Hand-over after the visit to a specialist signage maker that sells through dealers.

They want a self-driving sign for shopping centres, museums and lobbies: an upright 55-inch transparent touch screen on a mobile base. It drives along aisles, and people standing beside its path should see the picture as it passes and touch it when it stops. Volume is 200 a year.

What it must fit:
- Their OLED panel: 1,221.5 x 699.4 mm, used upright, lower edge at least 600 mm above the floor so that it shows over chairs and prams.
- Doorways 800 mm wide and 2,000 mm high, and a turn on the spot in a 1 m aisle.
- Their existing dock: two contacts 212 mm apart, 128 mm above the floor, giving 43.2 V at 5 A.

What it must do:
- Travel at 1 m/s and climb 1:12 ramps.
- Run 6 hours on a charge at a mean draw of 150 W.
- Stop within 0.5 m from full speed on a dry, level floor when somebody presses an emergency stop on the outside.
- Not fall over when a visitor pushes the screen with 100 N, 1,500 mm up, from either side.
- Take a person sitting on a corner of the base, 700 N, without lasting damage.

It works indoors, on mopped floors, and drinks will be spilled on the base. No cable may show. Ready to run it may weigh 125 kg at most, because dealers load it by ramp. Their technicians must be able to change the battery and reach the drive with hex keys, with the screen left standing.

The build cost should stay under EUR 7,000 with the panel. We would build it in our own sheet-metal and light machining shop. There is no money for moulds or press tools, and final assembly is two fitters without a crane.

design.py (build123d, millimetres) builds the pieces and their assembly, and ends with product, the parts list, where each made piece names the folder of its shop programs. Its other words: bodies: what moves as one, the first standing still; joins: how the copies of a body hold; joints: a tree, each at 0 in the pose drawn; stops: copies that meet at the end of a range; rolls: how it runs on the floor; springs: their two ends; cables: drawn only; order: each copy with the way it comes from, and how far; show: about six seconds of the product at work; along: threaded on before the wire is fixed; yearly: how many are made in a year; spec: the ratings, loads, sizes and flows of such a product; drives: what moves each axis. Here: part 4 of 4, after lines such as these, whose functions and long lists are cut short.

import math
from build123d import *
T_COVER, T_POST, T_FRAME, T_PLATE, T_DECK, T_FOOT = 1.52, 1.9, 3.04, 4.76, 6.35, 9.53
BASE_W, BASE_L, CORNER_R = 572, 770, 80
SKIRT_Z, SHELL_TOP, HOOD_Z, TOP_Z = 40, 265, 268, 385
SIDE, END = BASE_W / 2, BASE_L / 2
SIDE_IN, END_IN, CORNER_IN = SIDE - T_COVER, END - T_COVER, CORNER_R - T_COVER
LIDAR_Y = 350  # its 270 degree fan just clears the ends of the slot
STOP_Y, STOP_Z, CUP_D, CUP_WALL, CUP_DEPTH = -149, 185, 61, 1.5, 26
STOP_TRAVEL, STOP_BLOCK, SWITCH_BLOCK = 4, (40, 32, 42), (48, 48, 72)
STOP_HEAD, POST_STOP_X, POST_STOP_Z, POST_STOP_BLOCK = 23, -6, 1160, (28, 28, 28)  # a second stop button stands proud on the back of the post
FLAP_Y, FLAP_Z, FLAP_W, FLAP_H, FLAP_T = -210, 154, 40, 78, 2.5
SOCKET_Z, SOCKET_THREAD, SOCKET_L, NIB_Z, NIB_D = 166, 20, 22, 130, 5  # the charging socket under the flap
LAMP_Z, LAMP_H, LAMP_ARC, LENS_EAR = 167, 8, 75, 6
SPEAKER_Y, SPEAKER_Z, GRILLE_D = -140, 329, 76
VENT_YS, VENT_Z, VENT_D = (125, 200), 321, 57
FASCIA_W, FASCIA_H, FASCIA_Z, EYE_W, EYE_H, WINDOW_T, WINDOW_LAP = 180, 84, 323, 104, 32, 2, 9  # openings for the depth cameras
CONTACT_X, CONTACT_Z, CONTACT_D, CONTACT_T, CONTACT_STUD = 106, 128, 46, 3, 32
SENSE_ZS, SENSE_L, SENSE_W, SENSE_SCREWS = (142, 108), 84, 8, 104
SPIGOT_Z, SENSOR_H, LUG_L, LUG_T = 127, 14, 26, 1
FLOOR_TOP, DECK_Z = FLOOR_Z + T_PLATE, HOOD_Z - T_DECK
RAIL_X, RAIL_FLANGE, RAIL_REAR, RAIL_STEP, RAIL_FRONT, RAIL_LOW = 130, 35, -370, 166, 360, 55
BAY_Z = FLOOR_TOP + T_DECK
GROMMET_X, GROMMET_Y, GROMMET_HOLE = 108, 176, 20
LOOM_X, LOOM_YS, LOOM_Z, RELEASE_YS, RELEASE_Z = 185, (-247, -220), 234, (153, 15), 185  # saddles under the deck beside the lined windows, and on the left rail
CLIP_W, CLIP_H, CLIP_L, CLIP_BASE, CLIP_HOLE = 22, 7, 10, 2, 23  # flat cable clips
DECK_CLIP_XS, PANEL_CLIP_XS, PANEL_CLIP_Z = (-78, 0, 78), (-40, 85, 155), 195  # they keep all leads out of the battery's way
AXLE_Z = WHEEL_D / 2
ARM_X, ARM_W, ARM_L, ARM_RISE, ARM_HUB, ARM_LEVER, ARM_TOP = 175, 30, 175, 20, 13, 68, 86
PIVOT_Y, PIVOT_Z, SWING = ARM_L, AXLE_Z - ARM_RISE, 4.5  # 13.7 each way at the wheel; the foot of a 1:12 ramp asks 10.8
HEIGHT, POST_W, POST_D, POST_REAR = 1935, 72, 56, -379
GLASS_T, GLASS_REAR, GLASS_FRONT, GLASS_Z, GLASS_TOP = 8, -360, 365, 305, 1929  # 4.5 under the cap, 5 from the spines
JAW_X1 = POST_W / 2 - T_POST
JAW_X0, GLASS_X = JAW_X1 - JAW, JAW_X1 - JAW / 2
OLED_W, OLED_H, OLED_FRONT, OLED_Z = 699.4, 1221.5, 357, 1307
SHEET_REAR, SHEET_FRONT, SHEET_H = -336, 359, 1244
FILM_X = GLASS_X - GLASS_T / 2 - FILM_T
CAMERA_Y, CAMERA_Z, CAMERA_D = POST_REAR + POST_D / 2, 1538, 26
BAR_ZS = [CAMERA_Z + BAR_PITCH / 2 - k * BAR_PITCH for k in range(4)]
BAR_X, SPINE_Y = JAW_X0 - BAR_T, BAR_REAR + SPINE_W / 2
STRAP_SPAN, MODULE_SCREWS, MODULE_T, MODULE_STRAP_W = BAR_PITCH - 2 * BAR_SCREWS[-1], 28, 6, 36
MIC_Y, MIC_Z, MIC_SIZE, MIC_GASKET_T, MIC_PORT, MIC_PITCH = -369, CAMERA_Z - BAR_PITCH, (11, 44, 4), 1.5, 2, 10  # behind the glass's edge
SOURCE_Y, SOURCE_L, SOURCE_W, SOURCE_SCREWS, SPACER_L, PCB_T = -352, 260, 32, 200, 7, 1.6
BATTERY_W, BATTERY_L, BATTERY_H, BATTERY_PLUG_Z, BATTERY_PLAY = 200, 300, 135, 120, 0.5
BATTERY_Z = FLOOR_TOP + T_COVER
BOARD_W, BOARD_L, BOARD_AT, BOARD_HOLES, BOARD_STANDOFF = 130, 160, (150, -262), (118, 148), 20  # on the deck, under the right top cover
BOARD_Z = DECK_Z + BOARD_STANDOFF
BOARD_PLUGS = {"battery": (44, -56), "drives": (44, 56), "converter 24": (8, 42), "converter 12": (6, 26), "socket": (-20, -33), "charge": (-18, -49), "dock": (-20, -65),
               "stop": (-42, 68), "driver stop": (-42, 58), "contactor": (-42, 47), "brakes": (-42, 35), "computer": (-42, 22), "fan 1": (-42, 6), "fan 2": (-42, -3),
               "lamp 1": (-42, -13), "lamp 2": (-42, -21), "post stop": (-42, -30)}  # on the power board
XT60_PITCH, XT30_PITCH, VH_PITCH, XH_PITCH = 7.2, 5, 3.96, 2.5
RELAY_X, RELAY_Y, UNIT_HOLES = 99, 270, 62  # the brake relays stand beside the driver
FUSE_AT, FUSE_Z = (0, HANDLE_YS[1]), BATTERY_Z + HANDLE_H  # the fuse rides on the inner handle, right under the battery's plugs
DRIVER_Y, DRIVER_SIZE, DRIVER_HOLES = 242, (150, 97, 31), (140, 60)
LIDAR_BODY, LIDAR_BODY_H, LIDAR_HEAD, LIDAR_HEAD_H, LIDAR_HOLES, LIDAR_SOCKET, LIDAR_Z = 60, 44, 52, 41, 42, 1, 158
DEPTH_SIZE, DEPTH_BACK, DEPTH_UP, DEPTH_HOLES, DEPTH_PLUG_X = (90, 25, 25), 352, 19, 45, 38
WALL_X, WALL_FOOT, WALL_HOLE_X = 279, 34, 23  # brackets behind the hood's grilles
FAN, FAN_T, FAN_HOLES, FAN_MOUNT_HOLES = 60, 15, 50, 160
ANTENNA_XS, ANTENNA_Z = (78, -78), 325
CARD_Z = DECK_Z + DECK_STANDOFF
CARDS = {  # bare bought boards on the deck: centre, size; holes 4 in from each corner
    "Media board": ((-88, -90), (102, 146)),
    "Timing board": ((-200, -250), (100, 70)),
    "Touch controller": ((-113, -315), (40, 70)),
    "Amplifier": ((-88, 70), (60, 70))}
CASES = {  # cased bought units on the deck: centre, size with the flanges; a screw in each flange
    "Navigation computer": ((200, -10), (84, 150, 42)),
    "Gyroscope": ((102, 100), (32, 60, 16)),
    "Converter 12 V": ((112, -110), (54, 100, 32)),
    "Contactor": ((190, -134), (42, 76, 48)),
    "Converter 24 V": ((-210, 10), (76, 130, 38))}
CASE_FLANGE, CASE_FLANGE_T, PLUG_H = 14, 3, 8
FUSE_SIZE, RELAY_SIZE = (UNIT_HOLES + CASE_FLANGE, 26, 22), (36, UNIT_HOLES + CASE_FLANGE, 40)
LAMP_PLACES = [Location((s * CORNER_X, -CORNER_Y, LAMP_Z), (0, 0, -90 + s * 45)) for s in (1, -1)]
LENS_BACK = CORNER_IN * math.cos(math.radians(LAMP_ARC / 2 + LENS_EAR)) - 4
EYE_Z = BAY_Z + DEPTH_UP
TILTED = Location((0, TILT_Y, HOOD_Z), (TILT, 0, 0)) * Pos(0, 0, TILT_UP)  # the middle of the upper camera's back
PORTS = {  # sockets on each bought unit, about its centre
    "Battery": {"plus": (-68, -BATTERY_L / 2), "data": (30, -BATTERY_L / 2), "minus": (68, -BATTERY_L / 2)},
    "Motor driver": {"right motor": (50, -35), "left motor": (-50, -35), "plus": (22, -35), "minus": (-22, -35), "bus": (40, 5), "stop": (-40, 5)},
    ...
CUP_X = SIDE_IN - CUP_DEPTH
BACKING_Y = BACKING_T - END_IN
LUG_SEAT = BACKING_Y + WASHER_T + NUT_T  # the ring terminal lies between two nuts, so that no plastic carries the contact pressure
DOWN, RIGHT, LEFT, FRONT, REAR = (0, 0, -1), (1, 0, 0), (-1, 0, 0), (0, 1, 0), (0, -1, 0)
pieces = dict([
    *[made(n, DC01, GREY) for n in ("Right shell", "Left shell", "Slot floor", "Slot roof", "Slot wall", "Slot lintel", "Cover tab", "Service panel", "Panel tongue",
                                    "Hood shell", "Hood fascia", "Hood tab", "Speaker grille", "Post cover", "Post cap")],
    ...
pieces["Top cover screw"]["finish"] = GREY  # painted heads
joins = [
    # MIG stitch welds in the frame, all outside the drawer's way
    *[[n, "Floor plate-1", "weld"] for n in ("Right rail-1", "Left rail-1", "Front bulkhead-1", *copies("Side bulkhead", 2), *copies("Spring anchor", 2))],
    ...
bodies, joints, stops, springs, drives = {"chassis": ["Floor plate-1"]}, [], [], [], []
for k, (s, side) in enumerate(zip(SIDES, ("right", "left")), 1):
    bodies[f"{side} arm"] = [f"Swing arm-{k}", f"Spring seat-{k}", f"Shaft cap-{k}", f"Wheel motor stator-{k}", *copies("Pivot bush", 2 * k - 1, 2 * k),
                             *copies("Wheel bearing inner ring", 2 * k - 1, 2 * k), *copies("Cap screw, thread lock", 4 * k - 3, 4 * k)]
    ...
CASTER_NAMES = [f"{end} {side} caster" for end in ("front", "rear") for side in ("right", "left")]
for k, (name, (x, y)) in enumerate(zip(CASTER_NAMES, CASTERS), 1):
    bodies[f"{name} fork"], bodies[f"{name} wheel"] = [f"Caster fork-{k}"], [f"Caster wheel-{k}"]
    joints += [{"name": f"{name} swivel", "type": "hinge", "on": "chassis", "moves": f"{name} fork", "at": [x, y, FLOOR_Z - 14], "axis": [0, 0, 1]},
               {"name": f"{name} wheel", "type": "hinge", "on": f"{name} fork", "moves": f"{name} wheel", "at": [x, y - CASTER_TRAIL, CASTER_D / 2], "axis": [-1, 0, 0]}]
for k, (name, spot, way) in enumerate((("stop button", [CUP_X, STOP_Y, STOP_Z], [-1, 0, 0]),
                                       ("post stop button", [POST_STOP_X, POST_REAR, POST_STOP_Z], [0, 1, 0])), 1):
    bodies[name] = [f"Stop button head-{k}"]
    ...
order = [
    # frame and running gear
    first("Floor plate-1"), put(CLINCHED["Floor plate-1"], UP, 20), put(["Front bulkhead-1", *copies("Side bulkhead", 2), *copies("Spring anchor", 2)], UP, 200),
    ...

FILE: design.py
# ---------------------------------------------------------------- wiring
# Rails
#   38.4 V, 30 A: battery > fuse on its drawer > main switch > power board; 6 mm2 single cores
#   38.4 V drives, 20 A at peak: power board > contactor > motor driver > brake relays > hub motors (three phases; the Hall and encoder cores run on unbroken)
#   43.2 V charge, 5 A: socket or rear contacts, each through its own diode > 7.5 A fuse > the battery's side of the main switch; neither inlet is ever live
#   24 V, 10 A: converter 24 V > timing board (panel and source boards), amplifier (speakers)
#   12 V, 6 A: converter 12 V > navigation computer, media board; these give their sensors 12 V and 5 V through the data leads
#   12 V, 1 A: the power board's own converter > stop latch, fans, lamps; and through both stop buttons > contactor coil, brake relays
# Stop buttons, in series: their first contacts carry the coil current of contactor and brake relays, so they drop at once, whatever board and computer do; their
#   second open the driver's stop input. From 1 m/s the robot stands within 0.45 m on the level at a friction of 0.4. Ramps are driven at 0.5 m/s, and turns on
#   the spot are held to 0.3 rad/s.
# Either button, a plug in the charging socket or the computer also clears the board's latch: the driver brakes, and after 1.2 to 2.7 s the coils are switched off.
#   Only a new command sets the latch again.
# Dead brake relays short each motor's phases through two poles of the main switch: without power the robot stops on the level, and creeps down a 1:12 ramp
#   at about 0.1 m/s. In the switch's third position, push, these poles and the battery's are all open, and the robot is wheeled with about 20 N.
# Navigation computer: lidar (Ethernet), depth cameras and gyroscope (USB), motor driver and battery gauge (CAN), ultrasonic sensor, dock receiver, antennas,
#   power board (out: drive, lamps; in: stop button, cord, docked, the contactor's auxiliary contact).
# Media board: timing board (video), touch controller, camera and microphones (USB), amplifier, navigation computer (Ethernet).
# No lead lies in the battery drawer's way but its own four, which are unplugged and drawn back through the lined windows; two cross over it in clips under the deck,
#   and those of the service panel run along that. Leads to the shells and the service panel lie in a slack loop.
def lead(d, colour, *corners, on=("chassis", "chassis")):
    """A cable along straight runs, bent round each corner at a little over three diameters."""
    points = [Vector(*c) for c in corners]
    ways = [(b - a).normalized() for a, b in zip(points, points[1:])]
    stations = [(points[0], ways[0])]
    for p, a, b in zip(points[1:], ways, ways[1:]):
        cut = max(3.3 * d, 6) * math.tan(math.radians(a.get_angle(b)) / 2)
        stations += [(p - a * cut, a), (p + b * cut, b)]
    stations.append((points[-1], ways[-1]))
    return {"d": d, "finish": f"{colour} rubber", "through": [[on[k > 0], [round(v, 2) for v in p], [round(v, 3) for v in way]] for k, (p, way) in enumerate(stations)]}


def over(z, start, *rest):
    """Straight up or down from the start to the level z, along it by the corners (x, y), and straight on to the end."""
    return [start, *[(*p[:2], z) for p in (start, *rest)], rest[-1]]


TOPS = {**{n: (*at, CARD_Z + PCB_T) for n, (at, _) in CARDS.items()}, **{n: (*at, HOOD_Z + size[2]) for n, (at, size) in CASES.items()},
        "Motor driver": (0, DRIVER_Y, BAY_Z + DRIVER_SIZE[2]), "Fuse holder": (*FUSE_AT, FUSE_Z + FUSE_SIZE[2])}


def port(unit, name):
    (x, y, z), (u, v) = TOPS[unit], PORTS[unit][name]
    return x + u, y + v, z + PLUG_H


def relay_port(s, name):
    u, v = PORTS["Brake relay"][name]
    return s * RELAY_X + u, RELAY_Y + v, BAY_Z + RELAY_SIZE[2] + PLUG_H


def pad(name, aside=0.0):
    u, v = BOARD_PLUGS[name]
    return BOARD_AT[0] + u + aside, BOARD_AT[1] + v, BOARD_Z + PCB_T


def into(end, z):
    return (*end[:2], z), end


def through_deck(at, z0, z1, *rest):
    """Through a grommet at (x, y) from the level z0 to z1, along that by the corners, and straight on to the end."""
    return over(z1, (*at, z0), *rest)


def from_battery(name, y):
    x, face = PORTS["Battery"][name]
    return (x, face - PLUG_H, BATTERY_PLUG), (x, y, BATTERY_PLUG)


def across(y):
    """From the left bay to the right one: through saddle and lined window, and over the battery's way out in the clips under the deck."""
    z = DECK_Z - CLIP_BASE - CLIP_H / 2
    return (-RAIL_X, y, LOOM_Z), (-92, y, z), (92, y, z), (RAIL_X, y, LOOM_Z)


def along_the_panel(x, lane, *rest):
    """Up the service panel at x, through its clips past the right rail's end, and on in a slack loop."""
    y, z = CLIP_BASE + CLIP_H / 2 - END_IN, PANEL_CLIP_Z + lane
    return (x, y, z), (190, y, z), *[(*p, z) for p in rest]


def release_lead(s, z, x, *corners):
    """From a brake relay's resting contacts, through the saddles on the left rail, to the main switch."""
    start, lane = relay_port(s, "short"), -RAIL_X - 20
    return lead(6, "black", start, (*start[:2], z), *[(*p, z) for p in (*corners, (lane, 190), (lane, -30), (x - 25, -60), (x, -95))], (x, STOP_Y + SWITCH_BLOCK[0] / 2, z))


def under_glass(y):
    return (GLASS_X + 30, y, GLASS_Z - 9), (GLASS_X - 36, y, GLASS_Z - 9)


def motor_leads(s, side):
    """Out of the hollow shaft, in a slack loop under the floor, through saddle and grommet to the brake relay; and from that to the driver."""
    shaft, z = (s * (ARM_X - ARM_W / 2 - 2), 0, AXLE_Z), AXLE_Z - 3
    return [lead(6, "black", shaft, (s * 60, 0, AXLE_Z), (s * 60, 55, z), (s * GROMMET_X, 100, z),
                 *over(172, (s * GROMMET_X, GROMMET_Y, z), relay_port(s, "motor")), on=(f"{side} arm", "chassis")),
            lead(6, "black", *over(172, relay_port(s, "driver"), port("Motor driver", f"{side} motor")))]


def down_the_post(d, colour, start, x, z, *rest):
    """From a part in the post to a lane at x, down to the level z under the top cover, and along it."""
    return lead(d, colour, start, (x, *start[1:]), (x, start[1], z), *[(*p[:2], z) for p in rest], rest[-1])


def to_the_front_bay(d, colour, start, z, x, y, low, *rest):
    """Along the deck at the level z, from (x, y) on in a straight lane, down through the front grommet, and on at the level low."""
    return lead(d, colour, *over(z, start, (x, y), (x, LOOM_END, low))[:-1], *through_deck((x, LOOM_END), z, low, *rest)[1:])


def from_the_front_bay(colour, start, at, lane, name):
    end = port(NAVIGATION, name)
    return lead(4, colour, *start, *through_deck(at, start[-1][2], 334, (lane, at[1]), (lane, end[1]), end))


NAVIGATION, MEDIA, TIMING = "Navigation computer", "Media board", "Timing board"
BLOCK_X, BLOCK_TOP, SWITCH_TOP, BATTERY_PLUG = CUP_X - T_COVER - STOP_BLOCK[2], STOP_Z + STOP_BLOCK[1] / 2, STOP_Z + SWITCH_BLOCK[1] / 2, BATTERY_Z + BATTERY_PLUG_Z
LUG_Y, LUG_TOP, SENSOR_BACK = LUG_SEAT + 3, CONTACT_Z + LUG_L, BACKING_Y + 12
MODULE_BACK, SPEAKER_BACK, FAN_BACK = BAR_X - T_POST - MODULE_T, WALL_X - T_POST - 38, WALL_X - T_POST - FAN_T
LAMP_ENDS = [tuple((place * Pos(LENS_BACK - 2.5 - k, 0, 0)).position) for place in LAMP_PLACES for k in (0, 70)]
TILTED_ENDS = [tuple((TILTED * Pos(DEPTH_PLUG_X, -PLUG_H / 2 - k, 0)).position) for k in (0, 16)]
ANTENNA_Y, LOOM_END = END_IN - WINDOW_T - 1, 162

cables = [
    # battery and main switch
    lead(5, "red", *from_battery("plus", -188), *into(port("Fuse holder", "in"), 202)),
    lead(5, "red", *over(190, port("Fuse holder", "out"), (-55, -225, 190))[:-1], (-105, -225, 200), (-150, -222, LOOM_Z), (-215, -222, LOOM_Z), (-215, -190, 240),
         *into((-215, STOP_Y - 10, SWITCH_TOP), 240)),
    lead(5, "red", *over(240, (-240, STOP_Y - 10, SWITCH_TOP), (-240, -200, 240))[:-1], (-258, -225, 195), (-240, -251, LOOM_Z), *across(-251),
         *through_deck((225, -251), LOOM_Z, 326, (208, -275), pad("battery", XT60_PITCH / 2))),
    lead(5, "black", *from_battery("minus", -216), (115, -216, BATTERY_PLUG), (150, -216, LOOM_Z),
         *through_deck((236, -216), LOOM_Z, 334, (203, -216), pad("battery", -XT60_PITCH / 2))),
    lead(4, "violet", *from_battery("data", -190), (60, -226, BATTERY_PLUG), (115, -226, BATTERY_PLUG), (150, -223, LOOM_Z),
         *through_deck((225, -223), LOOM_Z, 346, (236, -80), port(NAVIGATION, "battery"))),
    # charging
    lead(4, "red", *over(190, port("Fuse holder", "charge"), (60, -240, 190))[:-1], (105, -240, 200), (150, -239, LOOM_Z),
         *through_deck((236, -239), LOOM_Z, 342, (200, -256), pad("charge", XT30_PITCH / 2))),
    lead(4, "orange", (SIDE - SOCKET_L, FLAP_Y, SOCKET_Z), (175, FLAP_Y, SOCKET_Z), (175, -240, 140), *through_deck((247, -240), 140, 349, (205, -252), pad("socket"))),
    lead(3, "red", (CONTACT_X, LUG_Y, LUG_TOP), (CONTACT_X, LUG_Y, 166), *along_the_panel(CONTACT_X + 6, -8, (215, -335), (180, -300)),
         *through_deck((236, -266), PANEL_CLIP_Z - 8, 318, (225, -335), pad("dock", 2 * VH_PITCH))),
    lead(3, "black", (-CONTACT_X, LUG_Y, LUG_TOP), (-CONTACT_X, LUG_Y, 166), *along_the_panel(-CONTACT_X, 8, (215, -335), (180, -300)),
         *through_deck((225, -273), PANEL_CLIP_Z + 8, 312, (215, -342), (140, -342), pad("dock", -VH_PITCH))),
    # stop buttons, lamps and the rear sensors; the upper button's lead runs down the post and under the glass
    lead(4, "yellow", (POST_STOP_X - 3, -360, POST_STOP_Z - POST_STOP_BLOCK[1] / 2), (POST_STOP_X - 3, -360, GLASS_Z - 9), (POST_STOP_X - 3, -314, GLASS_Z - 9),
         under_glass(-314)[0], *into(pad("post stop"), 305)),
    lead(4, "yellow", *over(226, (BLOCK_X + 25, STOP_Y, BLOCK_TOP), (BLOCK_X + 25, -202, 226))[:-1], (185, -202, 182), *through_deck((247, -222), 182, 356, (200, -194), pad("stop"))),
    lead(3, "white", *LAMP_ENDS[:2], *through_deck((247, -270), LAMP_Z, 362, (200, -290), pad("lamp 1"))),
    lead(3, "white", *LAMP_ENDS[2:], (-215, -270, 200), (-215, -245, LOOM_Z), *across(-245), *through_deck((225, -245), LOOM_Z, 314, (150, -270), pad("lamp 2"))),
    lead(4, "grey", (30, SENSOR_BACK, SENSE_ZS[0]), (30, -350, SENSE_ZS[0]), (30, -350, 170), *along_the_panel(30, 3, (215, -335), (180, -300), (205, -262)),
         *through_deck((236, -254), PANEL_CLIP_Z + 3, 362, (236, -150), port(NAVIGATION, "ultrasonic"))),
    lead(4, "grey", (40, SENSOR_BACK, SENSE_ZS[1]), (40, -350, SENSE_ZS[1]), (40, -350, 165), *along_the_panel(40, -3, (215, -335), (180, -300)),
         *through_deck((225, -261), PANEL_CLIP_Z - 3, 368, (244, -190), port(NAVIGATION, "dock"))),
    # drives
    lead(5, "red", *over(344, pad("drives", XT60_PITCH / 2), port("Contactor", "in"))),
    to_the_front_bay(5, "red", port("Contactor", "out"), 344, 116, -90, 181, port("Motor driver", "plus")),
    to_the_front_bay(5, "black", pad("drives", -XT60_PITCH / 2), 344, 108, -150, 188, port("Motor driver", "minus")),
    to_the_front_bay(3, "blue", pad("brakes", 2 * XH_PITCH), 344, 101, -210, 194, (82, 240), relay_port(1, "coil")),
    to_the_front_bay(3, "blue", pad("brakes", -2 * XH_PITCH), 344, 96, -208, 199, (-70, 200), (-80, 240), relay_port(-1, "coil")),
    to_the_front_bay(3, "yellow", pad("driver stop"), 350, 91, -185, 206, port("Motor driver", "stop")),
    lead(4, "blue", *over(338, pad("contactor"), (150, -204), port("Contactor", "coil"))),
    *motor_leads(1, "right"), *motor_leads(-1, "left"),
    release_lead(1, RELEASE_Z + 6, -205, (0, 268), (-140, 268)), release_lead(-1, RELEASE_Z - 4, -205, (-150, 270)),
    # sensors in the front bay
    from_the_front_bay("violet", into(port("Motor driver", "bus"), 222)[::-1], (100, 180), 128, "driver"),
    from_the_front_bay("blue", [(0, LIDAR_Y - LIDAR_BODY / 2 - LIDAR_SOCKET, LIDAR_Z + 20), (0, 280, LIDAR_Z + 20), (10, 262, 232)], (94, 190), 134, "lidar"),
    from_the_front_bay("black", [(DEPTH_PLUG_X, DEPTH_BACK - PLUG_H / 2, EYE_Z), (DEPTH_PLUG_X, 304, EYE_Z), (DEPTH_PLUG_X, 296, 165), (58, 250, 190), (75, 225, 212)],
                       (112, 200), 140, "lower camera"),
    # on the deck
    lead(4, "orange", *over(324, pad("converter 12"), (135, -225), port("Converter 12 V", "in"))),
    lead(4, "orange", *over(332, pad("converter 24"), (128, -248), (90, -248, 332))[:-1], *under_glass(-290), (-75, -275, 346),
         *into(port("Converter 24 V", "in"), 346)),
    lead(4, "grey", *over(362, pad("computer"), (135, -230), port(NAVIGATION, "board"))),
    *[lead(3, "black", *over(z, pad(f"fan {k}"), (x, -250), (x, fan_y - 27, z))[:-1], (235, fan_y - 27, VENT_Z + 16), (FAN_BACK, fan_y - 27, VENT_Z + 16))
      for k, z, x, fan_y in ((1, 366, 88, VENT_YS[0]), (2, 366, 80, VENT_YS[1]))],
    lead(4, "black", *TILTED_ENDS, (100, 330, TILTED_ENDS[1][2]), (188, 230, 334), *into(port(NAVIGATION, "upper camera"), 334)),
    lead(2, "black", (ANTENNA_XS[0], ANTENNA_Y, ANTENNA_Z), (ANTENNA_XS[0], 360, ANTENNA_Z), (208, 240, ANTENNA_Z), *into(port(NAVIGATION, "antenna 1"), 328)),
    lead(2, "black", (ANTENNA_XS[1], ANTENNA_Y, ANTENNA_Z), (ANTENNA_XS[1], 360, ANTENNA_Z), *under_glass(328)[::-1], (110, 345, 330), (222, 250, 330), (226, 90, 326),
         *into(port(NAVIGATION, "antenna 2"), 326)),
    lead(3, "grey", *over(330, port("Gyroscope", "bus"), port(NAVIGATION, "gyroscope"))),
    lead(4, "red", *over(333, port("Converter 12 V", "computer"), port(NAVIGATION, "power"))),
    lead(4, "red", *over(333, port("Converter 12 V", "media"), (56, -150), (56, -225, 333))[:-1], *under_glass(-264), (-14, -215, 312), *into(port(MEDIA, "power"), 312)),
    lead(4, "blue", *over(356, port(NAVIGATION, "network"), (62, -130), (62, -235, 356))[:-1], *under_glass(-272), (-26, -215, 322), (-26, -130, 322),
         *into(port(MEDIA, "network"), 322)),
    lead(4, "white", *over(320, port("Amplifier", "right"), (-2, 0), (-2, -250, 320))[:-1], *under_glass(-305)[::-1], (74, -290, 332), (74, -215, 314), (120, -176, 314),
         (215, -184, SPEAKER_Z), (222, SPEAKER_Y, SPEAKER_Z), (SPEAKER_BACK, SPEAKER_Y, SPEAKER_Z)),
    lead(4, "white", *over(SPEAKER_Z, port("Amplifier", "left"), (-160, SPEAKER_Y), (-SPEAKER_BACK, SPEAKER_Y, SPEAKER_Z))[:-1]),
    lead(3, "grey", *over(302, port(MEDIA, "audio"), port("Amplifier", "audio"))),
    lead(4, "red", *over(338, port("Converter 24 V", "amplifier"), port("Amplifier", "power"))),
    lead(4, "red", *over(340, port("Converter 24 V", "panel"), port(TIMING, "power"))),
    lead(1, "white", *over(300, port(MEDIA, "video"), port(TIMING, "video"))),  # flat cable
    lead(3, "black", *over(312, port(MEDIA, "touch"), (-128, -240), port("Touch controller", "usb"))),
    # down the post; the touch film's tail and the panel's cables are flat
    down_the_post(3, "black", (MODULE_BACK, CAMERA_Y, CAMERA_Z), -24, 336, (-60, -330), port(MEDIA, "camera")),
    down_the_post(3, "grey", (JAW_X1 - MIC_GASKET_T - MIC_SIZE[2], MIC_Y, MIC_Z), -14, 326, (-30, -310), port(MEDIA, "microphone")),
    *[down_the_post(1, "white", (BAR_X - SPACER_L - PCB_T, -345, z - 80), -20 + 6 * k, 364 - 6 * k, (-20 + 6 * k, -300 + 12 * k), (-110, -272 + 12 * k),
                    port(TIMING, f"source {k + 1}")) for k, z in enumerate(BAR_ZS[:3])],
    lead(1, "orange", (FILM_X - 0.3, SHEET_REAR + 6, OLED_Z - SHEET_H / 2), (FILM_X - 0.3, SHEET_REAR + 6, 660), (-28, -330, 640), (-28, -330, 304),
         *into(port("Touch controller", "film"), 304))]

product = {
    "name": "Mobile transparent OLED signage robot",
    "yearly": 200,
    "pieces": pieces, "bodies": bodies, "joins": joins, "joints": joints, "stops": stops, "springs": springs, "drives": drives, "cables": cables, "order": order,
    "rolls": {"along": [0, 1, 0], "wheels": [["right wheel", "Tyre-1"], ["left wheel", "Tyre-2"],
                                             *[[f"{n} wheel", f"Caster wheel-{k}"] for k, n in enumerate(CASTER_NAMES, 1)]]},
    "show": [{"light": True, "seconds": 0.5}, {"move": {"roll": 700}, "seconds": 2},
             {"move": {"right suspension": SWING, "left suspension": SWING}, "seconds": 0.4}, {"move": {"right suspension": 0, "left suspension": 0}, "seconds": 0.4},
             {"move": {f"{n} swivel": 180 for n in CASTER_NAMES}, "seconds": 0.8}, {"move": {"roll": 0}, "seconds": 2}],
    "spec": {"size": [END - POST_REAR + STOP_HEAD, BASE_W + FLAP_T, HEIGHT], "grams": 113500, "volts": 38.4, "watts": 150, "run_hours": 6,
             "loads": [{"on": "Carrier glass-1", "newtons": 100, "way": list(LEFT), "at": [GLASS_X + GLASS_T / 2, 300, 1500]}]}}  # a visitor pushes on the screen
